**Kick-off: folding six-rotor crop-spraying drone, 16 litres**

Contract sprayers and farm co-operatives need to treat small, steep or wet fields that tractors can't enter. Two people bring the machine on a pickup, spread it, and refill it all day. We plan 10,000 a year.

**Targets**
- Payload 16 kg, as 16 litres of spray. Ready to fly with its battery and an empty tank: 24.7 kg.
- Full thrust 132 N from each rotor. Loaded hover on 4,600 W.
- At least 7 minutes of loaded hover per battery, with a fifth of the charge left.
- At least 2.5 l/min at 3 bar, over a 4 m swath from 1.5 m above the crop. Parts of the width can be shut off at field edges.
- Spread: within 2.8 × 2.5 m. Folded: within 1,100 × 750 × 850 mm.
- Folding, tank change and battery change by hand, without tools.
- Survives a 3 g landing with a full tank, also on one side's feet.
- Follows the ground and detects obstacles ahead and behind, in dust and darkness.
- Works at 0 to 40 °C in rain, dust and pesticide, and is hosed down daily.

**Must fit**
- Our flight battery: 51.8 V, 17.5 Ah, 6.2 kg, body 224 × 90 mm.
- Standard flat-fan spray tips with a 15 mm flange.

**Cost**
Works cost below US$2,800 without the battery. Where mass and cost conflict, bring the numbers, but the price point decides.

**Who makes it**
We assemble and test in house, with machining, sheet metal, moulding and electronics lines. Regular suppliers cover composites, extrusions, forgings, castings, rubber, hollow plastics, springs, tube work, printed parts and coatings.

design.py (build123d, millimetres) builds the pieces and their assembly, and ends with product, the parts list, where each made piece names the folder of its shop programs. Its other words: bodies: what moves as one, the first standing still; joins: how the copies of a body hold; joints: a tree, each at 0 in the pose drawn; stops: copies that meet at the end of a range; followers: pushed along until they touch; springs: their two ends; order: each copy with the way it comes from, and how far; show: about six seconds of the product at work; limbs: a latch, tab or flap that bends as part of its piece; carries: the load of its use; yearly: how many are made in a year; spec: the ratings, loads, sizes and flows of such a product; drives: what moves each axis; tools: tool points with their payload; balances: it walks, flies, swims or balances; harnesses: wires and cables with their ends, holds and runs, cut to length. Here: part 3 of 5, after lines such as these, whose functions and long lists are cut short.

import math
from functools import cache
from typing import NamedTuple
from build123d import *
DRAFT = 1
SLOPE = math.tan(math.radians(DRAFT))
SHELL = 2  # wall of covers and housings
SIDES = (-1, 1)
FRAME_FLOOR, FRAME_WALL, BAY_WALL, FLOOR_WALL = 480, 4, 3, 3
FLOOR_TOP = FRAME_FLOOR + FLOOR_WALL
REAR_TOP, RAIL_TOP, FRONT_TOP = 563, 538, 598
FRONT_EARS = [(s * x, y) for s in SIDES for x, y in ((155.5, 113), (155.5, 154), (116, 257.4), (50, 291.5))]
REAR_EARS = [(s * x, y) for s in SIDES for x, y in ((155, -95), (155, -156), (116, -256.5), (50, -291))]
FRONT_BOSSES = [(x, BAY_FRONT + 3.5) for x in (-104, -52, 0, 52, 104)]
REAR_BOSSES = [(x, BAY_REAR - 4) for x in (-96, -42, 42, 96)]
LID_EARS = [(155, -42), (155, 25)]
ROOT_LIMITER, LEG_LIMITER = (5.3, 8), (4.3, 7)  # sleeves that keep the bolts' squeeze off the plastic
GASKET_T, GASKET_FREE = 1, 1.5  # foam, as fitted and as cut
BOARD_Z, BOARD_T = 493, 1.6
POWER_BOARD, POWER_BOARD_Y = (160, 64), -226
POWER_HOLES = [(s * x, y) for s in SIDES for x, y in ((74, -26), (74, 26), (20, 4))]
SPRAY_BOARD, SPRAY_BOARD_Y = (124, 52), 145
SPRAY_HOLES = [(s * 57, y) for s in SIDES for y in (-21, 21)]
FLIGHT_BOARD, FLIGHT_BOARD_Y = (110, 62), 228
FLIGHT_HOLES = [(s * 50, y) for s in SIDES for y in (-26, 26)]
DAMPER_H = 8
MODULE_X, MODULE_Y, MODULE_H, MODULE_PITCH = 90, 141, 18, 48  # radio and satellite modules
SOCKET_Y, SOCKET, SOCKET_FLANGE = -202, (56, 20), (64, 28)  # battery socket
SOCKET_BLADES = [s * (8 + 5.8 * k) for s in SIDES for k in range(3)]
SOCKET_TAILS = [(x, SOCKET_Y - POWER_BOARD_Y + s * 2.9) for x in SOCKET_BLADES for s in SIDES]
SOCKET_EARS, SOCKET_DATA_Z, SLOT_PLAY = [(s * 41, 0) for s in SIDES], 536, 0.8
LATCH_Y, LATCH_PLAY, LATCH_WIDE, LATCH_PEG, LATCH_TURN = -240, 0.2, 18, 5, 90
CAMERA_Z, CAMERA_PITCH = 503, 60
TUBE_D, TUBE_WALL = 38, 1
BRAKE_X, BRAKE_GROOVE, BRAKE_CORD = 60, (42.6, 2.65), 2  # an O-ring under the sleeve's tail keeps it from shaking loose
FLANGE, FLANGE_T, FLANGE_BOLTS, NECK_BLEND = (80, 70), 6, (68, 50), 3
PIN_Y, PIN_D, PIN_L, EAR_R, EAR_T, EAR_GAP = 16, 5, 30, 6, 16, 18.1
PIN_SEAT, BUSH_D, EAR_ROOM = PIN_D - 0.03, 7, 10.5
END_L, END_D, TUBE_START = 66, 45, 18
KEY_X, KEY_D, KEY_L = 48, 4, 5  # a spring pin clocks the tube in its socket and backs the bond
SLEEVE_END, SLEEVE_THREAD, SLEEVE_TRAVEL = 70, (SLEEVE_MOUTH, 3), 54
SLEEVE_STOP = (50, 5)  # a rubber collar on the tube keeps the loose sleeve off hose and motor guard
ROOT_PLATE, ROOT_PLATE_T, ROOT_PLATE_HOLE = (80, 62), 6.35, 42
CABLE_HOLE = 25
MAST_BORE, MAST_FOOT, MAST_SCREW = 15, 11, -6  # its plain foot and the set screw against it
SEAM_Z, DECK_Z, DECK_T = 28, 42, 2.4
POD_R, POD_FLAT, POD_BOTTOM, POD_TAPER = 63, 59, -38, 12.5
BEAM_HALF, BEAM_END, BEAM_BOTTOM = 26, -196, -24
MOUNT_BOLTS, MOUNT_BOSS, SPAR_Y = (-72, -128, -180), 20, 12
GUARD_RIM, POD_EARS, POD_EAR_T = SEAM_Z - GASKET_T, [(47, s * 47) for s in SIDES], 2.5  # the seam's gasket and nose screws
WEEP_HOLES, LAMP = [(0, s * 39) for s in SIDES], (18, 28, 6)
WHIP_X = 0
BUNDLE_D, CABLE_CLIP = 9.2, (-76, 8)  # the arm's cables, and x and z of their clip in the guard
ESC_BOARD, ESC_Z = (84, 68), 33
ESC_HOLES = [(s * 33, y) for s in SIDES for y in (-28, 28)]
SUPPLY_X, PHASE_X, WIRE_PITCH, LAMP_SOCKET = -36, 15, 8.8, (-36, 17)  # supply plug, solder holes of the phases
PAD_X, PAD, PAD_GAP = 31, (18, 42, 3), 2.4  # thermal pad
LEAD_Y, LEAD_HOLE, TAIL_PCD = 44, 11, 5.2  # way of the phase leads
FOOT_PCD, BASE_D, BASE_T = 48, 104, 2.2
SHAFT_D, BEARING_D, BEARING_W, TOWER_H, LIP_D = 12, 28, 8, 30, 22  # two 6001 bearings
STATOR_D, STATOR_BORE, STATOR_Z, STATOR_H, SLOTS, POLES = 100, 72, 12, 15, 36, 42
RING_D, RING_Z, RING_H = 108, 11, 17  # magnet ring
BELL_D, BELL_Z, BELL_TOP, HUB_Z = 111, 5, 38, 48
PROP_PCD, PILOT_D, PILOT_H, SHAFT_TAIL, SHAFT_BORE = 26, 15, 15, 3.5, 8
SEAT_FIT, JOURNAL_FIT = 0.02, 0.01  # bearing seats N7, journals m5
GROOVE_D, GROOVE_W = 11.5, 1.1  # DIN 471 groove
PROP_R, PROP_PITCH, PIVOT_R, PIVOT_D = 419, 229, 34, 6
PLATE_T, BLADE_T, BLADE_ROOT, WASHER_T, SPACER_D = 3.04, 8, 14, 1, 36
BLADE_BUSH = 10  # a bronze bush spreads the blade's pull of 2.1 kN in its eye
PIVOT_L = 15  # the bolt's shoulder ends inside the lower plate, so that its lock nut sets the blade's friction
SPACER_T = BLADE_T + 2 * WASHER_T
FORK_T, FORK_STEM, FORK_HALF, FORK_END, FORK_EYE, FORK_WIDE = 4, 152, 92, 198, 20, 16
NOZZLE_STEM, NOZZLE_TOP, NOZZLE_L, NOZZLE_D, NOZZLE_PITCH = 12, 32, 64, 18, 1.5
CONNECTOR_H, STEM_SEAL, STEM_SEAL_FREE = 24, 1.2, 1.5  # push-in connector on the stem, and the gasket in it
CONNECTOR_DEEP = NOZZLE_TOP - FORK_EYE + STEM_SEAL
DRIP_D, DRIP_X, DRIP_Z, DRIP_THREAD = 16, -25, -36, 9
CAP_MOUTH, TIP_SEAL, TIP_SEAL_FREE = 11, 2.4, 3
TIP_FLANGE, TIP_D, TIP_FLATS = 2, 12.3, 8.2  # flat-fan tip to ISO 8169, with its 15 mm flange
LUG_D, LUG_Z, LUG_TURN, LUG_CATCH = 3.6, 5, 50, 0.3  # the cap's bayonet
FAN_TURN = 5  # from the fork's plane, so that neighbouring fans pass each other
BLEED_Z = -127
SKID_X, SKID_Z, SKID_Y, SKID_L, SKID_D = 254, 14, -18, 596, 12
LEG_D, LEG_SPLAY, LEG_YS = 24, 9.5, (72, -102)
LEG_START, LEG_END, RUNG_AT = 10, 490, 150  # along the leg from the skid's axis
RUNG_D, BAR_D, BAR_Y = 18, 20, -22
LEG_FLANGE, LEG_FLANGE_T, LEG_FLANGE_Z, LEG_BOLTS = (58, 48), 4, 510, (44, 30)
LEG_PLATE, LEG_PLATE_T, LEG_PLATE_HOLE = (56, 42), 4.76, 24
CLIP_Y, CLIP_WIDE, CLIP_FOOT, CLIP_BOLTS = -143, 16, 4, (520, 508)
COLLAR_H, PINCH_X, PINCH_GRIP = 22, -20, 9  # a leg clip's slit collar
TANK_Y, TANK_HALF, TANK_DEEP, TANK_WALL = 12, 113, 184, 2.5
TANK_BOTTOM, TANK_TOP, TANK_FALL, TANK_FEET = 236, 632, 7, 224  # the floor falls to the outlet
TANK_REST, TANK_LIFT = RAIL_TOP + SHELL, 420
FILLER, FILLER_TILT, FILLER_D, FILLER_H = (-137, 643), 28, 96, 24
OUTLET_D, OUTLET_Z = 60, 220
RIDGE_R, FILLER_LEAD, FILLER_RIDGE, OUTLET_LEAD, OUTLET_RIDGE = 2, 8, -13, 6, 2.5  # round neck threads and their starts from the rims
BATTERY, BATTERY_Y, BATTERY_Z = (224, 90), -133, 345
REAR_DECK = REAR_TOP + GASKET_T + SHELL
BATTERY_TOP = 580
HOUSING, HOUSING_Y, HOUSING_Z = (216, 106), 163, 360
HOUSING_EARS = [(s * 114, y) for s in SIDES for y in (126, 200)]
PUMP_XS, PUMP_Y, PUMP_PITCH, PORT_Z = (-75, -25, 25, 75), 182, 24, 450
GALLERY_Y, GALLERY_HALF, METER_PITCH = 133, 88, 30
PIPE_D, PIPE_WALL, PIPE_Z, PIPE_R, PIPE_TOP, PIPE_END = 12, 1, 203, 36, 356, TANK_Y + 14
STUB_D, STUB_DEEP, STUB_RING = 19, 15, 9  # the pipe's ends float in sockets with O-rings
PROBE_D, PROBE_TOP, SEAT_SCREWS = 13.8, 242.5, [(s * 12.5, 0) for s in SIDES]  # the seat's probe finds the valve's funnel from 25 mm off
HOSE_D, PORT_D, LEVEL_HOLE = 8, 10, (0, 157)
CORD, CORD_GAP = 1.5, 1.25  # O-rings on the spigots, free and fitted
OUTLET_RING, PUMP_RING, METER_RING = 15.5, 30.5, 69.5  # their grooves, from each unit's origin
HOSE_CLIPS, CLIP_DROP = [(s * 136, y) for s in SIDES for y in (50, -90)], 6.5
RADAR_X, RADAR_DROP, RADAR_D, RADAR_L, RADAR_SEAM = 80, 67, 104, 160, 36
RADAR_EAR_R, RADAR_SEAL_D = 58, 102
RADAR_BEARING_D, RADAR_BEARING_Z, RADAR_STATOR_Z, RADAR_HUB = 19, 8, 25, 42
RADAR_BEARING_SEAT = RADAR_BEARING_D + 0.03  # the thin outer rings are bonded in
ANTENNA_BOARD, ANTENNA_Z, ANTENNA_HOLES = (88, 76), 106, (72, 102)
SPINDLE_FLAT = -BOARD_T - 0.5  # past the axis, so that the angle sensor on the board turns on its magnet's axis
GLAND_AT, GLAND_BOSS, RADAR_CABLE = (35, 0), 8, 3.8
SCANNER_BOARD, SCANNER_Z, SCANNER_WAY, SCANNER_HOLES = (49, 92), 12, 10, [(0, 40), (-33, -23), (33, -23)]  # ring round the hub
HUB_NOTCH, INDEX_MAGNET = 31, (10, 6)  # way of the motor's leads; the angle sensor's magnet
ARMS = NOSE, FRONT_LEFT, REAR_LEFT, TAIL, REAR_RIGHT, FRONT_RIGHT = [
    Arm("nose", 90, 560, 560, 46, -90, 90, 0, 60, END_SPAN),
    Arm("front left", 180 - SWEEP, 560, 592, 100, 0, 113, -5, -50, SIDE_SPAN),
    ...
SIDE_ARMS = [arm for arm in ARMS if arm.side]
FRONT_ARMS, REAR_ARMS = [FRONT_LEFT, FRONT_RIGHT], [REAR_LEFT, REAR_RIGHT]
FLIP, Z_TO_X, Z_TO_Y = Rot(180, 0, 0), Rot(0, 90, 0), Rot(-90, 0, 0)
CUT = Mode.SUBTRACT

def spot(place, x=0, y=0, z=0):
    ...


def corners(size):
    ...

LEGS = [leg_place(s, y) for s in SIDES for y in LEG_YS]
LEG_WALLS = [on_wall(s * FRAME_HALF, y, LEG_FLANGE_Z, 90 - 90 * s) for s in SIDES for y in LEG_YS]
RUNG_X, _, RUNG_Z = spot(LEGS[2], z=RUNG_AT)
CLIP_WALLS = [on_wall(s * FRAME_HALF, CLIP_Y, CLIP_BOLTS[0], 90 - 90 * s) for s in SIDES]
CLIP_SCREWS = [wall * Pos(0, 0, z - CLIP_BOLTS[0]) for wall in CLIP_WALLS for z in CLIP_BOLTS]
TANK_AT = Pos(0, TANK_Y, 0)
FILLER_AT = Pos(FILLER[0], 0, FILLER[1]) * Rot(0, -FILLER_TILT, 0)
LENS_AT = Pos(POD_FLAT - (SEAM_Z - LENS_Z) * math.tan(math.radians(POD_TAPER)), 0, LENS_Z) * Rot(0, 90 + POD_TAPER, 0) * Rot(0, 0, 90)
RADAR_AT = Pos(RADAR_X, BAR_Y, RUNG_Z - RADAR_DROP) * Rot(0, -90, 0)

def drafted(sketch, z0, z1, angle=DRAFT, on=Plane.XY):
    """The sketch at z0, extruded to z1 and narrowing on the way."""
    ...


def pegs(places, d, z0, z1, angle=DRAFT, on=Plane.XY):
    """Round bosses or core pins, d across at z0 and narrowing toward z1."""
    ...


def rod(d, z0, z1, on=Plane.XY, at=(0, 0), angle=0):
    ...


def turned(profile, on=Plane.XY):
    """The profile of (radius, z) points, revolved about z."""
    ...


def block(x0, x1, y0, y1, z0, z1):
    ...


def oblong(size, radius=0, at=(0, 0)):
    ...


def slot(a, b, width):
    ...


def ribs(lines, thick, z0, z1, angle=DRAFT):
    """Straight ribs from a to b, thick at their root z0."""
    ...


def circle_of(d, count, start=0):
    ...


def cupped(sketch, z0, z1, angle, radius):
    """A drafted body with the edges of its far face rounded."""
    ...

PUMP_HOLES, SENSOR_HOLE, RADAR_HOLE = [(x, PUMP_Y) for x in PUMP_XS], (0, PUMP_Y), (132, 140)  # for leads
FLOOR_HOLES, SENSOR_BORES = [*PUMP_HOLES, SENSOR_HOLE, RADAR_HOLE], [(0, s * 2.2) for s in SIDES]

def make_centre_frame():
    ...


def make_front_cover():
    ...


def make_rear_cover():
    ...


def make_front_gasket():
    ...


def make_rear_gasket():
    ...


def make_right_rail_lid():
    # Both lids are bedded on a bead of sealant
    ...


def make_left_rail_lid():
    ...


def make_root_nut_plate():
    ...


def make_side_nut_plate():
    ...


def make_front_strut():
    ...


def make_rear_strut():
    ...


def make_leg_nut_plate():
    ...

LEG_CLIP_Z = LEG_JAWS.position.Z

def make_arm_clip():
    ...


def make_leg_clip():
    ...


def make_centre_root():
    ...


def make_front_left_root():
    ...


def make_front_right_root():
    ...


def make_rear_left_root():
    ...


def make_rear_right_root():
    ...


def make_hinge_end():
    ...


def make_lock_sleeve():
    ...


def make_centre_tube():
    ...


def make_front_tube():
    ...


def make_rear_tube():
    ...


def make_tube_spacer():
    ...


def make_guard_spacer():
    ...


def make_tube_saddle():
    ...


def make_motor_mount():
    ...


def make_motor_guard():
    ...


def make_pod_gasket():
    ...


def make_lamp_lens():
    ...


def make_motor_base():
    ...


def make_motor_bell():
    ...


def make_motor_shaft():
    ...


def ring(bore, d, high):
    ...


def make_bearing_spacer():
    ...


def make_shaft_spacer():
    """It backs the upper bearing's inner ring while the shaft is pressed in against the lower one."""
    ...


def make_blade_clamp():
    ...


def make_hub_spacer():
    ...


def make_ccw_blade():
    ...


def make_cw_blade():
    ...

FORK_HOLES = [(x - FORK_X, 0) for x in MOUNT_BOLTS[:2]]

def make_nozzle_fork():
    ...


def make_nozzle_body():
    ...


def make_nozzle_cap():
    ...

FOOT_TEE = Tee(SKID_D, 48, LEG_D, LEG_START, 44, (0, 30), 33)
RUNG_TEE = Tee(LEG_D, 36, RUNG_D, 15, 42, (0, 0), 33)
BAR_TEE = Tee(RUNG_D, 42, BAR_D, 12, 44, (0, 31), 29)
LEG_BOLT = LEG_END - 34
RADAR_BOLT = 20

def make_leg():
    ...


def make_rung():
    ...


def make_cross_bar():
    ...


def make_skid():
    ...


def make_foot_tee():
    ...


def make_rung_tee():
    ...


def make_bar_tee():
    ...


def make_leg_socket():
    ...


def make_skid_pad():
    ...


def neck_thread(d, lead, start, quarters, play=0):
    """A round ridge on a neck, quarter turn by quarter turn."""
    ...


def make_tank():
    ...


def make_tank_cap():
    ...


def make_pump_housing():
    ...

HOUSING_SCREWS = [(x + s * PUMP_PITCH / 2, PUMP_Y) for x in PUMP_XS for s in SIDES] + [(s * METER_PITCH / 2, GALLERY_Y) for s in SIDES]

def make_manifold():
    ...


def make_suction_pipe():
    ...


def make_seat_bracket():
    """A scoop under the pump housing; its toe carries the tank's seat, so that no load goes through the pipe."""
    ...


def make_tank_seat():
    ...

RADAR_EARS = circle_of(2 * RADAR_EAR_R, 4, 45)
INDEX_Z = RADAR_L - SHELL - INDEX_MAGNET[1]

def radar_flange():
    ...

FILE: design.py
@cache
def radar_base_casting():
    r, seal = RADAR_D / 2, RADAR_SEAL_D / 2
    with BuildPart() as base:
        add(turned([(0, 0), (r - 8, 0), (r - 3, 2), (r - 0.7, 7), (r, RADAR_SEAM), (0, RADAR_SEAM)]))
        extrude(Plane.XY.offset(RADAR_SEAM) * radar_flange(), amount=-3)
        add(block(-r - 2, -r, -8, 8, RADAR_SEAM - 3, RADAR_SEAM))  # gate pad
        add(rod(BAR_D + 8, RADAR_SEAM, 6, at=(RADAR_DROP, 0), angle=DRAFT))
        add(ribs([((r - 2, 0), (RADAR_DROP - 8, 0))], 14, RADAR_SEAM, 8))
        add(drafted(oblong((10, BAR_D + 10), 1, (RADAR_DROP, 0)), RADAR_SEAM, 12))
        add(turned([(0, 3), (r - 9, 3), (r - 5, 4.5), (r - 4, 8), (r - 3.2, RADAR_SEAM), (0, RADAR_SEAM)]), mode=CUT)
        add(turned([(7, 2), (23.8, 2), (22.6, RADAR_HUB), (19.7, RADAR_HUB), (19.4, RADAR_STATOR_Z + 0.4), (18.7, RADAR_STATOR_Z + 0.4), (18.3, 3), (13.3, 3), (12.7, RADAR_BEARING_Z + 10),
                    (9.2, RADAR_BEARING_Z + 10), (9, RADAR_BEARING_Z + 0.4), (8.2, RADAR_BEARING_Z + 0.4), (8, 3), (7, 3)]))
        add([rod(18, 2, GLAND_BOSS, at=GLAND_AT, angle=3), *pegs(SCANNER_HOLES, 7.4, 2, SCANNER_Z, 3)])
        add(ribs([((-26, 0), (-17, 0))], 8, RADAR_HUB, HUB_NOTCH, 3) + pegs(SCANNER_HOLES, 2.6, SCANNER_Z, 3.2, 1.5), mode=CUT)
        add(turned([(seal - 1.1, RADAR_SEAM), (seal - 1, RADAR_SEAM - 1.2), (seal + 1, RADAR_SEAM - 1.2), (seal + 1.1, RADAR_SEAM)]), mode=CUT)
        add([rod(BAR_D - 0.4, RADAR_SEAM, 6, at=(RADAR_DROP, 0), angle=DRAFT), rod(10, GLAND_BOSS, 0, at=GLAND_AT, angle=3), *pegs(RADAR_EARS, 3.6, RADAR_SEAM, RADAR_SEAM - 3, 3)], mode=CUT)
    return base.part


def make_radar_base():
    with BuildPart() as base:
        add(radar_base_casting())
        add([rod(40.05, RADAR_STATOR_Z, RADAR_HUB), rod(RADAR_BEARING_SEAT, RADAR_BEARING_Z, RADAR_BEARING_Z + 10)], mode=CUT)
        add([rod(BAR_D + 0.1, 0, RADAR_SEAM, at=(RADAR_DROP, 0)), rod(12, 0, GLAND_BOSS, at=GLAND_AT)], mode=CUT)
        add(rod(4.2, -20, 20, Plane.XZ, (RADAR_DROP, RADAR_BOLT)), mode=CUT)
    return base.part


def make_radome():
    with BuildPart() as dome:
        with BuildSketch(mode=Mode.PRIVATE) as outside:
            Circle(RADAR_D / 2)
        with BuildSketch(mode=Mode.PRIVATE) as inside:
            Circle(RADAR_D / 2 - SHELL)
        add(cupped(outside.sketch, RADAR_SEAM, RADAR_L, 0.6, 12))
        extrude(Plane.XY.offset(RADAR_SEAM) * radar_flange(), amount=3)
        add(pegs(RADAR_EARS, 7.4, RADAR_SEAM + 1, RADAR_SEAM + 10))
        add(cupped(inside.sketch, RADAR_SEAM, RADAR_L - SHELL, 0.6, 12 - SHELL), mode=CUT)
        add(rod(INDEX_MAGNET[0] + 2.6, RADAR_L - SHELL, INDEX_Z, angle=DRAFT))  # the magnet's pocket
        add(rod(INDEX_MAGNET[0] + 0.3, INDEX_Z, RADAR_L - SHELL, angle=DRAFT), mode=CUT)
        add(pegs(RADAR_EARS, 2.4, RADAR_SEAM, RADAR_SEAM + 8, 0.5), mode=CUT)
    return dome.part


SPINDLE_COLLAR = RADAR_HUB + 5.5


def spindle_profile():
    """Radius and z: bearing journal, rotor seat, collar, and the stem for the slip ring and the board."""
    r, journal, rotor, end = 5 + JOURNAL_FIT / 2, RADAR_BEARING_Z + 10, RADAR_STATOR_Z + 9, ANTENNA_HOLES[1] + 6
    return [(4.5, RADAR_BEARING_Z - 1), (r, RADAR_BEARING_Z - 0.5), (r, journal), (6.25, journal), (6.25, journal + 3), (8, journal + 3), (8.48, journal + 3.5), (8.48, rotor), (9.5, rotor),
            (9.5, SPINDLE_COLLAR), (5.98, SPINDLE_COLLAR), (5.98, end - 0.5), (5.5, end)]


def make_radar_spindle():
    profile = spindle_profile()
    with BuildPart() as spindle:
        add(turned([(0, profile[0][1]), *profile, (0, profile[-1][1])]))
        add(block(SPINDLE_FLAT, 10, -10, 10, ANTENNA_Z - ANTENNA_BOARD[0] / 2 - 1, 120), mode=CUT)
        add(pegs([(0, z) for z in ANTENNA_HOLES], 3, -7, 7, 0, Plane.YZ), mode=CUT)
    return spindle.part


# ---------------------------------------------------------------- circuit boards

BOARD_CORNER, WIRE_HOLE, TAIL_HOLE = 4, 2.9, 3.4
ANTENNA_BOARD_HOLES = [(ANTENNA_Z - z, 0) for z in ANTENNA_HOLES]


def bare_board(size, holes, wire_holes=(), d=WIRE_HOLE):
    with BuildPart() as board:
        with BuildSketch():
            RectangleRounded(*size, BOARD_CORNER)
            with Locations(*holes):
                Circle(3.2 / 2, mode=CUT)
            for place in wire_holes:
                with Locations(place):
                    Circle(d / 2, mode=CUT)
        extrude(amount=BOARD_T)
    return board.part


def make_speed_controller():
    return bare_board(ESC_BOARD, ESC_HOLES, [(PHASE_X, k * WIRE_PITCH) for k in (-1, 0, 1)])


def make_power_board():
    return bare_board(POWER_BOARD, POWER_HOLES, SOCKET_TAILS, TAIL_HOLE)


def make_spray_board():
    return bare_board(SPRAY_BOARD, SPRAY_HOLES)


def make_flight_board():
    return bare_board(FLIGHT_BOARD, FLIGHT_HOLES)


def make_radar_board():
    return bare_board(ANTENNA_BOARD, ANTENNA_BOARD_HOLES)


def make_scanner_board():
    with BuildPart() as board:
        add(ring(*SCANNER_BOARD, BOARD_T))
        add([rod(SCANNER_WAY, 0, BOARD_T, at=GLAND_AT), *pegs(SCANNER_HOLES, 3.2, 0, BOARD_T, 0)], mode=CUT)
    return board.part


# ---------------------------------------------------------------- bought parts

def hexagon(across, z0, z1):
    with BuildPart(mode=Mode.PRIVATE) as prism:
        with BuildSketch(Plane.XY.offset(z0)):
            RegularPolygon(across / 2, 6, major_radius=False)
        extrude(amount=z1 - z0)
    return prism.part


def solid(*adds, less=()):
    with BuildPart() as part:
        add(list(adds))
        if less:
            add(list(less), mode=CUT)
    return part.part


def cap_screw(d, length):
    head, key = {3: (5.5, 2.5), 4: (7, 3), 5: (8.5, 4)}[d]
    profile = [(0, -length), (0.38 * d, -length), (d / 2, 0.12 * d - length), (d / 2, 0), (head / 2, 0), (head / 2, 0.9 * d), (0.45 * head, d), (0, d)]
    return solid(turned(profile), less=[hexagon(key, 0.45 * d, d)])


def button_screw(d, length):
    profile = [(0, -length), (0.38 * d, -length), (d / 2, 0.12 * d - length), (d / 2, 0), (0.95 * d, 0), (0.86 * d, 0.22 * d), (0.4 * d, 0.55 * d), (0, 0.55 * d)]
    return solid(turned(profile), less=[hexagon(0.62 * d, 0.2 * d, d)])


def tapping_screw(d, length):
    profile = [(0, -length), (0.1 * d, -length), (d / 2, 0.8 * d - length), (d / 2, 0), (0.95 * d, 0), (0.95 * d, 0.48 * d), (0.62 * d, 0.83 * d), (0, 0.83 * d)]
    return solid(turned(profile), less=[block(-1.4, 1.4, -0.3, 0.3, 0.4 * d, d), block(-0.3, 0.3, -1.4, 1.4, 0.4 * d, d)])


def shoulder_screw(d, length, m, thread, head, high):
    """z = 0 is the shoulder's end."""
    profile = [(0, -thread), (m / 2 - 0.5, -thread), (m / 2, 0.5 - thread), (m / 2, -2), (0.38 * m, -2), (0.38 * m, 0), (d / 2, 0), (d / 2, length), (head / 2, length),
               (head / 2, length + high - 0.4), (head / 2 - 0.4, length + high), (0, length + high)]
    return solid(turned(profile), less=[hexagon(d / 2, length + high / 2, length + high)])


def lock_nut(d):
    across, metal, high = {4: (7, 3.2, 5), 5: (8, 4.7, 6.2)}[d]
    return solid(hexagon(across, 0, metal), rod(across - 0.5, metal, high, angle=15), less=[rod(d, 0, high)])


def panel_nut(d, across, high):
    return solid(hexagon(across, 0, high), less=[rod(d, 0, high)])


def grommet(hole, bore, panel):
    """z = 0 is the panel's outer face."""
    with BuildPart() as part:
        with Locations((0, 0, 1), (0, 0, -panel - 1)):
            Cylinder(hole / 2 + 2, 2)
        fillet(part.edges(), 0.8)
        with Locations((0, 0, -panel / 2)):
            Cylinder(hole / 2, panel)
            Cylinder(bore / 2, panel + 4, mode=CUT)
        fillet(part.edges().filter_by(GeomType.CIRCLE).filter_by(lambda edge: abs(edge.radius - bore / 2) < 0.01), 0.4)
    return part.part


def floor_bush(bore, places=((0, 0),)):
    """It is slit, closes round its lead once the plug is through, and is pushed down on to z = 0."""
    body = turned([(0, 2), (7.5, 2), (8, 0), (6, 0), (6, -FLOOR_WALL), (6.8, -FLOOR_WALL), (5.5, -FLOOR_WALL - 2.5), (0, -FLOOR_WALL - 2.5)])
    return solid(body, less=pegs(places, bore, 2, -FLOOR_WALL - 3, 0))


def limiter(bore, seat):
    """Its knurl stands 0.08 into the plastic."""
    return ring(bore, seat + 0.16, FRAME_WALL)


def make_lead_seal():
    """It is poured, and fills the holes in deck and motor base round the phase leads."""
    return solid(rod(LEAD_HOLE + 0.4, -DECK_T, 0), rod(LEAD_HOLE, 0, BASE_T), less=pegs(circle_of(TAIL_PCD, 3), 4.2, -DECK_T, BASE_T, 0))


def make_arm_lamp():
    return solid(cupped(oblong(LAMP[:2], 3), 0, -LAMP[2], 2, 1))


def make_fold_pin():
    r = PIN_D / 2
    return solid(turned([(0, 0), (r - 0.5, 0), (r, 0.5), (r, PIN_L - 0.5), (r - 0.5, PIN_L), (0, PIN_L)]))


def make_fold_bush():
    return solid(turned([(2.53, -3.9), (BUSH_D / 2, -3.9), (BUSH_D / 2, 0), (5.5, 0), (5.5, 1), (2.53, 1)]))


def make_circlip():
    with BuildPart() as clip:
        with BuildSketch():
            with Locations((0, 0.4)):
                Circle(7.2)
            add(oblong((10, 4.4), 1, (0, -6.2)))
            Circle(GROOVE_D / 2, mode=CUT)
            add(oblong((3.3, 10), at=(0, -5)), mode=CUT)
            with Locations((-3.3, -6.7), (3.3, -6.7)):
                Circle(0.85, mode=CUT)
        extrude(amount=1)
    return clip.part


def make_stator_stack():
    with BuildPart() as stack:
        with BuildSketch(Plane.XY.offset(STATOR_Z)):
            Circle(STATOR_BORE / 2 + 2)
            with PolarLocations(STATOR_D / 2 - 7, SLOTS):
                Rectangle(12, 2.6)
            with PolarLocations(STATOR_D / 2 - 0.8, SLOTS):
                Rectangle(1.4, 6.6)
            Circle(STATOR_BORE / 2, mode=CUT)
        extrude(amount=STATOR_H)
    return stack.part


def make_stator_windings():
    with BuildPart() as coil:
        with BuildSketch(Plane.YZ.offset(STATOR_BORE / 2 + 4)):
            with Locations((0, STATOR_Z + STATOR_H / 2)):
                chamfer(Rectangle(6.4, STATOR_H + 7).vertices(), 1.8)
                Rectangle(2.6, STATOR_H, mode=CUT)
        extrude(amount=8)
    with BuildPart() as windings:
        with PolarLocations(0, SLOTS):
            add(coil.part)
        add(Pos(0, 0, STATOR_Z - 4) * ring(2 * LEAD_Y - 4, 2 * LEAD_Y + 4, 1))
        add(pegs([(x, LEAD_Y + y) for x, y in circle_of(TAIL_PCD, 3)], 4.2, STATOR_Z - 3.7, -DECK_T, 0))  # sleeved tails of the phases
    return windings.part


def make_magnet_ring():
    with BuildPart() as rotor:
        with BuildSketch(Plane.XY.offset(RING_Z)):
            Circle(RING_D / 2)
            Circle(RING_D / 2 - 1.6, mode=CUT)
            with PolarLocations(STATOR_D / 2 + 1.6, POLES):
                Rectangle(2.2, 6.2)
        extrude(amount=RING_H)
    return rotor.part


def make_satellite_antenna():
    r = MAST_BORE / 2 - 0.05
    return solid(turned([(0, -MAST_FOOT), (r - 0.5, -MAST_FOOT), (r, 0.5 - MAST_FOOT), (r, 0), (19, 0), (20, 2), (19, 12), (15, 18), (13.5, 42), (12, 44), (10, 70), (7, 75), (0, 76)]))


def make_radio_whip():
    return solid(turned([(0, 7), (4, 7), (4, 0), (6, 0), (6, -12), (4.5, -18), (4, -104), (2.5, -107), (0, -107)]))


def make_drip_valve():
    return solid(turned([(DRIP_D / 2, -DRIP_THREAD), (11, -DRIP_THREAD), (11, 10), (9, 13), (0, 13), (0, 0), (DRIP_D / 2, 0)]), *pegs(circle_of(21, 6), 3.6, -5, 9, 0))


def make_hose_connector():
    """It is the nozzle's nut too."""
    deep = CONNECTOR_DEEP
    return solid(hexagon(15, 0, deep + 2), rod(12, deep, CONNECTOR_H - 3), rod(10, deep, CONNECTOR_H), less=[rod(NOZZLE_STEM, 0, deep), rod(4, 0, CONNECTOR_H)])


def make_spray_tip():
    """Its fan lies along x, between its flats."""
    flats = [Rot(0, 0, turn) * block(-8, 8, TIP_FLATS / 2, 8, -10, -TIP_FLANGE) for turn in (0, 180)]
    return solid(turned([(2.5, 0), (7.5, 0), (7.5, -TIP_FLANGE), (TIP_D / 2, -TIP_FLANGE), (TIP_D / 2 - 0.2, -10), (0.4, -10), (0.4, -8), (2.5, -6)]),
                 less=[block(-7, 7, -0.5, 0.5, -10, -8.6), *flats])


def make_bleed_valve():
    """Its stud points to -y, the inlet up and the outlets to both sides."""
    return solid(rod(13, -17, 17, Plane.YZ, (9, 0)), rod(14, -4, 24, at=(0, 9)), rod(15, 0, -18, Plane.XZ), rod(11, -18, -26, Plane.XZ), rod(6, 0, 11, Plane.XZ),
                 less=[rod(4, -17, 17, Plane.YZ, (9, 0)), rod(5, -2.5, 24, at=(0, 9))])


PUMP_PORT, PUMP_H, METER_H, METER_INLET = PORT_Z - HOUSING_Z - SHELL, 106, 62, PIPE_TOP - STUB_DEEP - HOUSING_Z - SHELL


def o_ring(bore):
    """Between a spigot and a bore or groove of this diameter."""
    return solid(Solid.make_torus(bore / 2 - CORD_GAP + CORD / 2, CORD / 2))


def ring_groove(bore, z, on=Plane.XY):
    return turned([(bore / 2 - CORD_GAP, z - 1), (bore / 2, z - 1), (bore / 2, z + 1), (bore / 2 - CORD_GAP, z + 1)], on)


def make_pump():
    head = cupped(oblong((46, 46), 8), 62, PUMP_H, 0.5, 3)
    return solid(rod(40, 0, 62), head, rod(PORT_D - 0.25, 20, 34, Plane.XZ, (0, PUMP_PORT)), rod(13, -20, -42, Plane.XZ, (0, PUMP_PORT)),
                 less=[rod(5, 35, -43, Plane.XZ, (0, PUMP_PORT)), ring_groove(PORT_D, PUMP_RING, Plane.XZ.shift_origin((0, 0, PUMP_PORT))),
                       rod(27, 11, 52), rod(5.06, 0, 66), rod(22, 65, 76), *pegs(circle_of(PUMP_PITCH, 2), 4, 0, 8, 0)])


def make_pump_armature():
    return solid(rod(26, 11.1, 51.9), rod(5, 1, 75), rod(16, 67, 74, at=(1.5, 0)))


def make_flow_meter():
    return solid(cupped(oblong((42, 26), 5), 0, METER_H, 0.5, 2), rod(PORT_D - 0.25, METER_H, METER_H + 11), rod(STUB_D, METER_INLET, 0),
                 less=[rod(PIPE_D + 0.25, METER_INLET, METER_INLET + STUB_DEEP + 0.5), rod(5.5, METER_INLET, 80), ring_groove(PORT_D, METER_RING),
                       ring_groove(PIPE_D + 2 * CORD_GAP, METER_INLET + STUB_DEEP - STUB_RING), *pegs(circle_of(METER_PITCH, 2), 4, 0, 8, 0)])


def make_outlet_valve():
    """A funnel leads to its bore; its body fills the neck up to the tank's floor."""
    r, bore, floor = OUTLET_D / 2, PROBE_D / 2 + 0.15, TANK_BOTTOM + TANK_WALL - OUTLET_Z
    return solid(turned([(bore, floor), (bore, 13), (r, -4), (r + 3, -4), (r + 4, -3), (r + 4, 11), (r + 0.2, 11), (r + 0.2, 0), (r - 3.2, 0), (r - 3.2, floor), (14.5, floor),
                         (14, 50), (13, 50), (13, floor)]), *pegs(circle_of(2 * r + 8, 12, 20), 3, -3, 11, 0),
                 less=[block(-15, 15, -4, 4, floor, 45), block(-4, 4, -15, 15, floor, 45), ring_groove(PROBE_D + 2 * CORD_GAP, OUTLET_RING),
                       *neck_thread(OUTLET_D, OUTLET_LEAD, OUTLET_RIDGE, range(-1, 8), 0.15)])


def make_filler_strainer():
    r = FILLER_D / 2
    return solid(turned([(0, -44), (r - 12, -44), (r - 2.8, -2), (r - 2.8, 0), (r - 1.4, 0), (r - 1.4, 0.3), (r - 3.6, 0.3), (r - 3.6, -2), (r - 12.8, -43), (0, -43)]), less=pegs(circle_of(44, 6) + [(0, 0)], 16, -45, -42, 0))


def make_level_switch():
    """Clipped on the pipe; its head stands beside the float in the tank's outlet."""
    return solid(block(-8, 8, -10, 10, -5, 14), block(-6, 6, -10, 0, 14, 26), block(-6, 6, -24, -10, 15, 26),
                 less=[rod(PIPE_D, -10, 10, Plane.XZ), block(-5.4, 5.4, -10, 10, -6, 0)])


def make_battery():
    wide, deep = BATTERY
    with BuildPart() as pack:
        add(cupped(oblong(BATTERY, 9, (0, BATTERY_Y)), REAR_DECK, BATTERY_Z, 0.05, 5))
        add(cupped(oblong((wide + 32, deep), 9, (0, BATTERY_Y)), REAR_DECK, BATTERY_TOP, 5, 3))
        add(drafted(oblong((68, 60), 5, (0, SOCKET_Y + 14)), REAR_DECK, BATTERY_TOP, 3))
        add([block(-55, 55, BATTERY_Y + y, BATTERY_Y + y + 22, BATTERY_TOP - 12, BATTERY_TOP) for y in (-32, 10)], mode=CUT)  # grip
        add(block(-55, 55, BATTERY_Y - 32, BATTERY_Y + 32, BATTERY_TOP - 32, BATTERY_TOP - 10), mode=CUT)
        slots = [oblong((2.4 + 2 * SLOT_PLAY, 12 + 2 * SLOT_PLAY), at=(x, SOCKET_Y)) for x in [0, *SOCKET_BLADES]]
        add([room for plan in slots for room in drafted(plan, REAR_DECK, REAR_DECK + 13, 2.5)], mode=CUT)
        add(pegs([(85, BATTERY_Y - 18)], 16, BATTERY_TOP, BATTERY_TOP + 1.5, 20) + pegs([(85, BATTERY_Y + 8 * k) for k in range(4)], 4, BATTERY_TOP, BATTERY_TOP + 0.6, 20))
    return pack.part


def make_battery_socket():
    """Six power blades, and between them a tongue with the contacts for the pack's data."""
    high, flange = REAR_DECK - BOARD_Z - BOARD_T - 0.8, REAR_TOP - BOARD_Z - BOARD_T
    with BuildPart() as socket:
        extrude(oblong(SOCKET, 3), amount=high)
        extrude(Plane.XY.offset(flange) * oblong(SOCKET_FLANGE, 7), amount=-2)
        extrude(Plane.XY.offset(flange) * slot(*SOCKET_EARS, 9), amount=-7)
        add([block(x - 1.2, x + 1.2, -6, 6, high, high + 12) for x in [0, *SOCKET_BLADES]])
        chamfer(socket.edges().group_by(Axis.Z)[-1], 1)
        add(pegs(SOCKET_EARS, 3, flange, flange - 7, 0), mode=CUT)
    return socket.part


def make_module():
    with BuildPart() as module:
        add(cupped(oblong((40, 38), 3), 0, MODULE_H, 0.5, 1))
        extrude(slot((0, -MODULE_PITCH / 2), (0, MODULE_PITCH / 2), 9), amount=2)
        add(pegs(circle_of(MODULE_PITCH, 2, 90), 3.2, 0, 2, 0), mode=CUT)
        add(pegs([(s * 10, 10) for s in SIDES], 6.3, MODULE_H, MODULE_H + 3, 0))  # SMA sockets
        add([block(s * 10 - 4.1, s * 10 + 4.1, -12.1, -7.9, MODULE_H, MODULE_H + 2) for s in SIDES])  # JST GH sockets
    return module.part


def make_camera():
    """Its back lies on x = 0."""
    body = Plane.YZ.location * cupped(oblong((96, 32), 10), 0, 20, 6, 4)
    return solid(body, rod(20, 19, 23, Plane.YZ), *pegs(circle_of(58, 2), 18, 19, 21, 10, Plane.YZ),
                 less=[rod(13, 21.5, 23, Plane.YZ), *pegs(circle_of(CAMERA_PITCH, 2), 4, 0, 9, 0, Plane.YZ)])


def adhesive_clip(d):
    """Its pad lies on z = 0."""
    return solid(block(-9, 9, -9, 9, -1.5, 0), rod(d + 2.8, -5, 5, Plane.XZ, (0, -CLIP_DROP)),
                 less=[rod(d, -5, 5, Plane.XZ, (0, -CLIP_DROP)), block(-2.5, 2.5, -5, 5, -2 * CLIP_DROP, -CLIP_DROP)])


def make_gland():
    return solid(hexagon(15, 0, 3.5), turned([(0, -8), (6, -8), (6, 5.5), (8.4, 5.5), (8.4, 16), (6, 22), (0, 22)]), less=[rod(RADAR_CABLE + 0.2, -8, 22)])


# ---------------------------------------------------------------- assembly

FOOT_TEES = LEGS
RUNG_TEES = [leg * Pos(0, 0, RUNG_AT) * Rot(turn, 0, 0) for leg, turn in zip(LEGS, (-90, 90, 90, -90))]
BAR_TEES = [Pos(s * RUNG_X, BAR_Y, RUNG_Z) * Rot(0, -90 * s, 0) for s in SIDES]

# Cross bolts of the landing gear: the middle of each, z toward its head, and its grip
LEG_BOLT_PLACES = [
    *[(tee * Pos(0, *FOOT_TEE.bolt) * Z_TO_X, FOOT_TEE.grip) for tee in FOOT_TEES],
    *[(tee * Pos(0, *RUNG_TEE.bolt) * Z_TO_X, RUNG_TEE.grip) for tee in RUNG_TEES],
    *[(leg * Pos(0, 0, LEG_BOLT) * Z_TO_Y, 33) for leg in LEGS],
]
BAR_BOLT_PLACES = [
    *[(Pos(spot(tee, 0, *BAR_TEE.bolt)), BAR_TEE.grip) for tee in BAR_TEES],
    (RADAR_AT * Pos(RADAR_DROP, 0, RADAR_BOLT) * Z_TO_Y, BAR_D + 9.56),
]
HOUSING_FLOOR = HOUSING_Z + SHELL
GASKET_SINK = (GASKET_FREE - GASKET_T) / 2  # soft seals are drawn at their free size
PUMPS = [Pos(x, PUMP_Y, HOUSING_FLOOR) for x in PUMP_XS]
CAP_AT = TANK_AT * FILLER_AT * Pos(0, 0, FILLER_H)
LATCH_AT = Pos(0, LATCH_Y, BATTERY_TOP + LATCH_PLAY)
ANTENNA_AT = RADAR_AT * Pos(SPINDLE_FLAT, 0, ANTENNA_Z) * Z_TO_X
LEVEL_AT = Pos(0, 77, PIPE_Z)
PIPE_RINGS = [Pos(0, PIPE_END + STUB_RING, PIPE_Z) * Z_TO_Y, Pos(0, GALLERY_Y, PIPE_TOP - STUB_RING)]
SCANNER_AT = RADAR_AT * Pos(0, 0, SCANNER_Z)
LAMP_AT = LENS_AT * Pos(0, 0, -1.5)
RED_ARMS, GREEN_ARMS = [NOSE, *FRONT_ARMS], [TAIL, *REAR_ARMS]
CLIP_LEGS = LEGS[0::2]
PINCH_SCREWS = [leg * Pos(PINCH_X, 0, LEG_CLIP_Z) * Z_TO_Y for leg in CLIP_LEGS]
FLIGHT_Z = BOARD_Z + DAMPER_H
PIVOTS = [pivot for arm in ARMS for pivot in arm.pivots]
NOZZLES = [nozzle for arm in SIDE_ARMS for nozzle in arm.nozzles]
FLAT_ON_WALL = Plane.YZ.location
ROOT_BOLTS = [(arm, place) for arm in ARMS for place in arm.root_bolts]
SIDE_PLATES = [arm.wall * Pos(-FRAME_WALL - ROOT_PLATE_T / 2, 0, 0) * Rot(0, 0, 0 if arm.strut_bolt[0] > 0 else 180) * Pos(-ROOT_PLATE_T / 2, 0, 0) * FLAT_ON_WALL for arm in SIDE_ARMS]
# Seats of the bolts that hold the motor mounts, z toward the head
MOUNT_SEATS = [arm.mount * Pos(x, 0, BEAM_BOTTOM) * FLIP for arms, xs in ((ARMS, MOUNT_BOLTS[2:]), ((NOSE, TAIL), MOUNT_BOLTS[:2])) for arm in arms for x in xs]
FORK_SEATS = [arm.fork * Pos(x, y, -FORK_T) * FLIP for arm in SIDE_ARMS for x, y in FORK_HOLES]

if __name__ == "__main__":
    centre_root, hinge_end, lock_sleeve, root_nut_plate = make_centre_root(), make_hinge_end(), make_lock_sleeve(), make_root_nut_plate()
    centre_tube, front_tube, rear_tube, fold_pin, fold_bush = make_centre_tube(), make_front_tube(), make_rear_tube(), make_fold_pin(), make_fold_bush()
    motor_mount, motor_guard, lamp_lens, speed_controller = make_motor_mount(), make_motor_guard(), make_lamp_lens(), make_speed_controller()
    motor_base, motor_bell, motor_shaft, bearing_spacer, circlip = make_motor_base(), make_motor_bell(), make_motor_shaft(), make_bearing_spacer(), make_circlip()
    stator_stack, stator_windings, magnet_ring = make_stator_stack(), make_stator_windings(), make_magnet_ring()
    inner_6001, outer_6001, inner_6800, outer_6800 = ring(SHAFT_D, 17.1, BEARING_W), ring(17.7, BEARING_D, BEARING_W), ring(10, 12.9, 5), ring(13.4, RADAR_BEARING_D, 5)
    ccw_blade, cw_blade, blade_clamp, hub_spacer = make_ccw_blade(), make_cw_blade(), make_blade_clamp(), make_hub_spacer()
    blade_washer, blade_bolt = ring(6.2, 26, WASHER_T), shoulder_screw(PIVOT_D, PIVOT_L, 5, 9.5, 10, 4.5)
    nozzle_fork, nozzle_body, nozzle_cap, drip_valve = make_nozzle_fork(), make_nozzle_body(), make_nozzle_cap(), make_drip_valve()
    spray_tip, tip_gasket, bleed_valve, hose_connector = make_spray_tip(), ring(8, 15.4, TIP_SEAL_FREE), make_bleed_valve(), make_hose_connector()
    leg, rung, skid, skid_pad, leg_socket, leg_nut_plate = make_leg(), make_rung(), make_skid(), make_skid_pad(), make_leg_socket(), make_leg_nut_plate()
    foot_tee, rung_tee, bar_tee, arm_clip = make_foot_tee(), make_rung_tee(), make_bar_tee(), make_arm_clip()
    pump, pump_armature, module, satellite_antenna, radio_whip = make_pump(), make_pump_armature(), make_module(), make_satellite_antenna(), make_radio_whip()
    thermal_pad = solid(block(-PAD[0] / 2, PAD[0] / 2, -PAD[1] / 2, PAD[1] / 2, 0, PAD[2]))
    damper = solid(rod(8, 0, DAMPER_H), rod(3, -5, 0), less=[rod(3, DAMPER_H - 5, DAMPER_H)])
    manifold_plug, hose_clip, port_ring, pipe_ring = solid(rod(12, -6, 0), hexagon(14, 0, 4)), adhesive_clip(HOSE_D), o_ring(PORT_D), o_ring(PIPE_D + 2 * CORD_GAP)
    arm_grommet, floor_grommet, whip_nut = grommet(CABLE_HOLE, 10, FRAME_WALL), floor_bush(3.2), panel_nut(8, 10, 2)
    insert_m3, nut_m4, nut_m5 = solid(rod(4, -4, 0), less=[rod(3, -4, 0)]), lock_nut(4), lock_nut(5)
    m3x5, m3x6, m4x8, m4x10 = button_screw(3, 5), button_screw(3, 6), button_screw(4, 8), button_screw(4, 10)
    m4x14, m4x16, m4x25, m4x35, m4x40 = (cap_screw(4, length) for length in (14, 16, 25, 35, 40))
    m5x16, m5x25, m5x55, m5x60 = (cap_screw(5, length) for length in (16, 25, 55, 60))
    side_nut_plate, tube_spacer, washer_m5, cable_clip = make_side_nut_plate(), make_tube_spacer(), ring(5.3, 15, 1), adhesive_clip(BUNDLE_D)
    small_tapping, large_tapping = tapping_screw(2.9, 9.5), tapping_screw(3.5, 13)
    tube_saddle, guard_spacer, shaft_spacer, pod_gasket, leg_clip = make_tube_saddle(), make_guard_spacer(), make_shaft_spacer(), make_pod_gasket(), make_leg_clip()
    root_limiter, leg_limiter, key_pin, blade_bush = limiter(*ROOT_LIMITER), limiter(*LEG_LIMITER), ring(2.4, KEY_D, KEY_L), ring(PIVOT_D + 0.06, BLADE_BUSH + 0.04, BLADE_T)
    sleeve_stop = ring(TUBE_D - 0.2, *SLEEVE_STOP)  # as it sits, stretched by 5 %
    sleeve_ring, tube_seal = solid(Solid.make_torus((BRAKE_GROOVE[0] + BRAKE_CORD) / 2, BRAKE_CORD / 2)), solid(Solid.make_torus(TUBE_D / 2 + 0.85, 1))
    lead_seal, arm_lamp, stem_gasket, set_screw = make_lead_seal(), make_arm_lamp(), ring(6, 11.6, STEM_SEAL_FREE), solid(rod(4, -6, 0), less=[hexagon(2, -2.3, 0)])
    m3x8, clamp_top = button_screw(3, 8), SPACER_T / 2 + PLATE_T

    assembly = Compound(children=[
        Location() * make_centre_frame(),  # Centre frame-1
        Pos(0, 0, FRONT_TOP - GASKET_SINK) * make_front_gasket(),  # Front gasket-1
        Pos(0, 0, FRONT_TOP + GASKET_T) * make_front_cover(),  # Front cover-1
        Pos(0, 0, REAR_TOP - GASKET_SINK) * make_rear_gasket(),  # Rear gasket-1
        Pos(0, 0, REAR_TOP + GASKET_T) * make_rear_cover(),  # Rear cover-1
        Location() * make_left_rail_lid(),  # Left rail lid-1
        Location() * make_right_rail_lid(),  # Right rail lid-1
        *[Pos(x, y, FRONT_TOP + GASKET_T + SHELL) * large_tapping for x, y in FRONT_EARS + FRONT_BOSSES],  # Cover screw
        *[Pos(x, y, REAR_DECK) * large_tapping for x, y in REAR_EARS + REAR_BOSSES],  # Cover screw
        *[Pos(s * x, y, TANK_REST) * large_tapping for s in SIDES for x, y in LID_EARS],  # Cover screw
        *[wall * arm_clip for wall in CLIP_WALLS],  # Arm clip
        *[place * Pos(CLIP_FOOT, 0, 0) * Z_TO_X * m4x16 for place in CLIP_SCREWS],  # Clip screw
        *[place * Pos(-FRAME_WALL, 0, 0) * Z_TO_X * FLIP * nut_m4 for place in CLIP_SCREWS],  # Clip nut
        *[place * leg_clip for place in CLIP_LEGS],  # Leg clip
        *[place * Pos(0, 0, PINCH_GRIP / 2) * m4x16 for place in PINCH_SCREWS],  # Pinch screw
        *[place * FLIP * Pos(0, 0, PINCH_GRIP / 2) * nut_m4 for place in PINCH_SCREWS],  # Pinch nut
        *[arm.wall * Pos(-FRAME_WALL, y, z) * Z_TO_X * root_limiter for arm in ARMS for y, z in corners(FLANGE_BOLTS)],  # Root limiter
        *[wall * Pos(-FRAME_WALL, y, z) * Z_TO_X * leg_limiter for wall in LEG_WALLS for y, z in corners(LEG_BOLTS)],  # Leg limiter
        *[arm.level * centre_root for arm in (NOSE, TAIL)],  # Centre root
        FRONT_LEFT.level * make_front_left_root(),  # Front left root-1
        FRONT_RIGHT.level * make_front_right_root(),  # Front right root-1
        REAR_LEFT.level * make_rear_left_root(),  # Rear left root-1
        REAR_RIGHT.level * make_rear_right_root(),  # Rear right root-1
        *[arm.wall * Pos(-FRAME_WALL - ROOT_PLATE_T, 0, 0) * FLAT_ON_WALL * root_nut_plate for arm in (NOSE, TAIL)],  # Root nut plate
        *[place * side_nut_plate for place in SIDE_PLATES],  # Side nut plate
        *[arm.wall * Pos(FLANGE_T, y, z) * Z_TO_X * m5x16 for arm, (y, z) in ROOT_BOLTS],  # Root bolt
        Location() * make_front_strut(),  # Front strut-1
        Location() * make_rear_strut(),  # Rear strut-1
        *[arm.wall * Pos(FLANGE_T, *arm.strut_bolt) * Z_TO_X * m5x25 for arm in SIDE_ARMS],  # Strut bolt
        *[arm.wall * Z_TO_X * arm_grommet for arm in ARMS],  # Arm grommet
        *[Pos(x, y, FLOOR_TOP) * floor_grommet for x, y in PUMP_HOLES],  # Floor grommet
        Pos(*SENSOR_HOLE, FLOOR_TOP) * floor_bush(3, SENSOR_BORES),  # Sensor grommet-1
        Pos(*RADAR_HOLE, FLOOR_TOP) * floor_bush(RADAR_CABLE + 0.2),  # Radar grommet-1
        *[arm.hinge * hinge_end for arm in ARMS],  # Hinge end
        *[arm.pin * Rot(turn, 0, 0) * Pos(0, 0, EAR_T / 2) * fold_bush for arm in ARMS for turn in (0, 180)],  # Fold bush
        *[arm.pin * Pos(0, 0, -PIN_L / 2) * fold_pin for arm in ARMS],  # Fold pin
        *[arm.hinge * Z_TO_X * lock_sleeve for arm in ARMS],  # Lock sleeve
        *[arm.hinge * Pos(BRAKE_X, 0, 0) * Z_TO_X * sleeve_ring for arm in ARMS],  # Sleeve ring
        *[arm.hinge * Pos(SLEEVE_END + SLEEVE_TRAVEL, 0, 0) * Z_TO_X * sleeve_stop for arm in ARMS],  # Sleeve stop
        *[arm.key * Pos(0, 0, END_D / 2 - 0.3 - KEY_L) * key_pin for arm in ARMS],  # Tube pin
        *[arm.mount * centre_tube for arm in (NOSE, TAIL)],  # Centre tube
        *[arm.mount * front_tube for arm in FRONT_ARMS],  # Front tube
        *[arm.mount * rear_tube for arm in REAR_ARMS],  # Rear tube
        *[arm.mount * motor_mount for arm in ARMS],  # Motor mount
        *[arm.mount * motor_guard for arm in ARMS],  # Motor guard
        *[arm.cable_clip * cable_clip for arm in ARMS],  # Cable clip
        *[arm.mount * LENS_AT * lamp_lens for arm in ARMS],  # Lamp lens
        *[arm.mount * Pos(x, 0, -MOUNT_BOSS) * tube_spacer for arm in ARMS for x in MOUNT_BOLTS[1:]],  # Tube spacer
        *[arm.mount * Pos(x, 0, 0) * tube_saddle for arm in ARMS for x in MOUNT_BOLTS[1:]],  # Tube saddle
        *[arm.mount * Pos(MOUNT_BOLTS[0], 0, BEAM_BOTTOM) * guard_spacer for arm in ARMS],  # Guard spacer
        *[arm.mount * Pos(0, 0, GUARD_RIM - GASKET_SINK) * pod_gasket for arm in ARMS],  # Pod gasket
        *[arm.mount * Pos(x, y, SEAM_Z + POD_EAR_T) * small_tapping for arm in ARMS for x, y in POD_EARS],  # Pod screw
        *[arm.mount * Pos(BEAM_END + SEAM_Z * SLOPE - 0.75, 0, 0) * Rot(0, 90 - DRAFT, 0) * tube_seal for arm in ARMS],  # Tube seal
        *[arm.motor * Pos(0, LEAD_Y, 0) * lead_seal for arm in ARMS],  # Lead seal
        *[arm.mount * LAMP_AT * arm_lamp for arm in RED_ARMS],  # Red lamp
        *[arm.mount * LAMP_AT * arm_lamp for arm in GREEN_ARMS],  # Green lamp
        *[seat * washer_m5 for seat in MOUNT_SEATS],  # Mount washer
        *[seat * Pos(0, 0, 1) * m5x55 for seat in MOUNT_SEATS],  # Mount bolt
        *[arm.esc * speed_controller for arm in ARMS],  # Speed controller
        *[arm.mount * Pos(PAD_X, 0, ESC_Z - (PAD[2] - PAD_GAP) / 2) * thermal_pad for arm in ARMS],  # Thermal pad
        *[arm.esc * Pos(x, y, BOARD_T) * m3x6 for arm in ARMS for x, y in ESC_HOLES],  # Controller screw
        *[arm.motor * motor_base for arm in ARMS],  # Motor base
        *[arm.motor * Pos(x, y, -DECK_T) * FLIP * m4x10 for arm in ARMS for x, y in circle_of(FOOT_PCD, 4, 45)],  # Motor screw
        *[arm.motor * stator_stack for arm in ARMS],  # Stator stack
        *[arm.motor * stator_windings for arm in ARMS],  # Stator windings
        *[arm.motor * magnet_ring for arm in ARMS],  # Magnet ring
        *[arm.motor * Pos(0, 0, z) * outer_6001 for arm in ARMS for z in (0, TOWER_H - BEARING_W)],  # Motor bearing outer
        *[arm.motor * Pos(0, 0, z) * inner_6001 for arm in ARMS for z in (0, TOWER_H - BEARING_W)],  # Motor bearing inner
        *[arm.motor * Pos(0, 0, BEARING_W) * bearing_spacer for arm in ARMS],  # Bearing spacer
        *[arm.rotor * Pos(0, 0, BEARING_W) * shaft_spacer for arm in ARMS],  # Shaft spacer
        *[arm.rotor * motor_bell for arm in ARMS],  # Motor bell
        *[arm.rotor * motor_shaft for arm in ARMS],  # Motor shaft
        *[arm.rotor * Pos(0, 0, -1.05) * circlip for arm in ARMS],  # Shaft circlip
        *[arm.rotor * Pos(0, 0, HUB_Z + z) * blade_clamp for arm in ARMS for z in (0, PLATE_T + SPACER_T)],  # Blade clamp
        *[arm.rotor * Pos(0, 0, HUB_Z + PLATE_T) * hub_spacer for arm in ARMS],  # Hub spacer
        *[arm.rotor * Pos(x, y, HUB_Z + 2 * clamp_top) * m4x25 for arm in ARMS for x, y in circle_of(PROP_PCD, 4, 45)],  # Hub screw
        *[pivot * ccw_blade for arm in ARMS[0::2] for pivot in arm.pivots],  # CCW blade
        *[pivot * cw_blade for arm in ARMS[1::2] for pivot in arm.pivots],  # CW blade
        *[pivot * Pos(0, 0, z) * blade_washer for pivot in PIVOTS for z in (-SPACER_T / 2, BLADE_T / 2)],  # Blade washer
        *[pivot * Pos(0, 0, -BLADE_T / 2) * blade_bush for pivot in PIVOTS],  # Blade bush
        *[pivot * Pos(0, 0, clamp_top - PIVOT_L) * blade_bolt for pivot in PIVOTS],  # Blade bolt
        *[pivot * Pos(0, 0, -clamp_top) * FLIP * nut_m5 for pivot in PIVOTS],  # Blade nut
        *[arm.fork * nozzle_fork for arm in SIDE_ARMS],  # Nozzle fork
        *[seat * FLIP * root_limiter for seat in FORK_SEATS],  # Fork limiter
        *[seat * washer_m5 for seat in FORK_SEATS],  # Fork washer
        *[seat * Pos(0, 0, 1) * m5x60 for seat in FORK_SEATS],  # Fork bolt
        *[arm.fork * Pos(0, FORK_WIDE / 2, BLEED_Z) * bleed_valve for arm in SIDE_ARMS],  # Bleed valve
        *[nozzle * nozzle_body for nozzle in NOZZLES],  # Nozzle body
        *[nozzle * Pos(0, 0, NOZZLE_TOP - (STEM_SEAL_FREE - STEM_SEAL) / 2) * stem_gasket for nozzle in NOZZLES],  # Stem gasket
        *[nozzle * Pos(0, 0, FORK_EYE) * hose_connector for nozzle in NOZZLES],  # Hose connector
        *[nozzle * Pos(DRIP_X, 0, DRIP_Z) * Z_TO_X * FLIP * drip_valve for nozzle in NOZZLES],  # Drip valve
        *[nozzle * Pos(0, 0, -NOZZLE_L - (TIP_SEAL + TIP_SEAL_FREE) / 2) * tip_gasket for nozzle in NOZZLES],  # Tip gasket
        *[nozzle * Pos(0, 0, -NOZZLE_L - TIP_SEAL) * Rot(0, 0, FAN_TURN) * spray_tip for nozzle in NOZZLES],  # Spray tip
        *[nozzle * Pos(0, 0, -NOZZLE_L) * Rot(0, 0, -LUG_TURN / 2) * nozzle_cap for nozzle in NOZZLES],  # Nozzle cap
        *[arm.mast * satellite_antenna for arm in FRONT_ARMS],  # Satellite antenna
        *[arm.mast * Pos(0, 0.05 - MAST_BORE / 2 - 6, MAST_SCREW) * Z_TO_Y * FLIP * set_screw for arm in FRONT_ARMS],  # Mast screw
        *[arm.mount * Pos(WHIP_X, 0, POD_BOTTOM) * radio_whip for arm in FRONT_ARMS],  # Radio whip
        *[arm.mount * Pos(WHIP_X, 0, POD_BOTTOM + SHELL) * whip_nut for arm in FRONT_ARMS],  # Whip nut
        *[place * Pos(0, 0, LEG_END) * leg_socket for place in LEGS],  # Leg socket
        *[wall * Pos(-FRAME_WALL - LEG_PLATE_T, 0, 0) * FLAT_ON_WALL * leg_nut_plate for wall in LEG_WALLS],  # Leg nut plate
        *[wall * Pos(LEG_FLANGE_T, y, z) * Z_TO_X * m4x14 for wall in LEG_WALLS for y, z in corners(LEG_BOLTS)],  # Socket screw
        *[place * leg for place in LEGS],  # Leg
        *[place * foot_tee for place in FOOT_TEES],  # Foot tee
        *[place * rung_tee for place in RUNG_TEES],  # Rung tee
        *[place * bar_tee for place in BAR_TEES],  # Bar tee
        *[Pos(s * RUNG_X, sum(LEG_YS) / 2, RUNG_Z) * Z_TO_Y * rung for s in SIDES],  # Rung
        Pos(0, BAR_Y, RUNG_Z) * Z_TO_X * make_cross_bar(),  # Cross bar-1
        *[Pos(s * SKID_X, SKID_Y, SKID_Z) * Z_TO_Y * skid for s in SIDES],  # Skid
        *[Pos(s * SKID_X, SKID_Y + t * SKID_L / 2, SKID_Z) * Rot(-90 * t, 0, 0) * skid_pad for s in SIDES for t in SIDES],  # Skid pad
        *[place * Pos(0, 0, grip / 2) * m4x40 for place, grip in LEG_BOLT_PLACES],  # Leg bolt
        *[place * Pos(0, 0, grip / 2) * m4x35 for place, grip in BAR_BOLT_PLACES],  # Bar bolt
        *[place * FLIP * Pos(0, 0, grip / 2) * nut_m4 for place, grip in LEG_BOLT_PLACES + BAR_BOLT_PLACES],  # Gear nut
        TANK_AT * make_tank(),  # Tank-1
        TANK_AT * Pos(0, 0, OUTLET_Z) * make_outlet_valve(),  # Outlet valve-1
        TANK_AT * Pos(0, 0, OUTLET_Z + OUTLET_RING) * o_ring(PROBE_D + 2 * CORD_GAP),  # Outlet ring-1
        CAP_AT * make_filler_strainer(),  # Filler strainer-1
        CAP_AT * Pos(0, 0, -0.25) * ring(84.2, FILLER_D, 3.5),  # Cap gasket-1
        CAP_AT * make_tank_cap(),  # Tank cap-1
        CAP_AT * Pos(0, 0, 6) * grommet(12, 1, 3),  # Cap vent-1
        Location() * make_pump_housing(),  # Pump housing-1
        *[Pos(x, y, FRAME_FLOOR - 3) * FLIP * large_tapping for x, y in HOUSING_EARS],  # Housing screw
        *[place * pump for place in PUMPS],  # Pump
        *[place * pump_armature for place in PUMPS],  # Pump armature
        Pos(0, GALLERY_Y, HOUSING_FLOOR) * make_flow_meter(),  # Flow meter-1
        *[Pos(x, y, HOUSING_Z) * FLIP * m4x8 for x, y in HOUSING_SCREWS],  # Pump screw
        *[place * Pos(0, -PUMP_RING, PUMP_PORT) * Z_TO_Y * port_ring for place in PUMPS],  # Port ring
        Pos(0, GALLERY_Y, HOUSING_FLOOR + METER_RING) * port_ring,  # Port ring-5
        Pos(0, GALLERY_Y, PORT_Z) * make_manifold(),  # Manifold-1
        *[Pos(s * GALLERY_HALF, GALLERY_Y, PORT_Z) * Rot(0, 90 * s, 0) * manifold_plug for s in SIDES],  # Manifold plug
        Location() * make_suction_pipe(),  # Suction pipe-1
        Pos(0, TANK_Y, PIPE_Z) * make_tank_seat(),  # Tank seat-1
        *[place * pipe_ring for place in PIPE_RINGS],  # Pipe ring
        Location() * make_seat_bracket(),  # Seat bracket-1
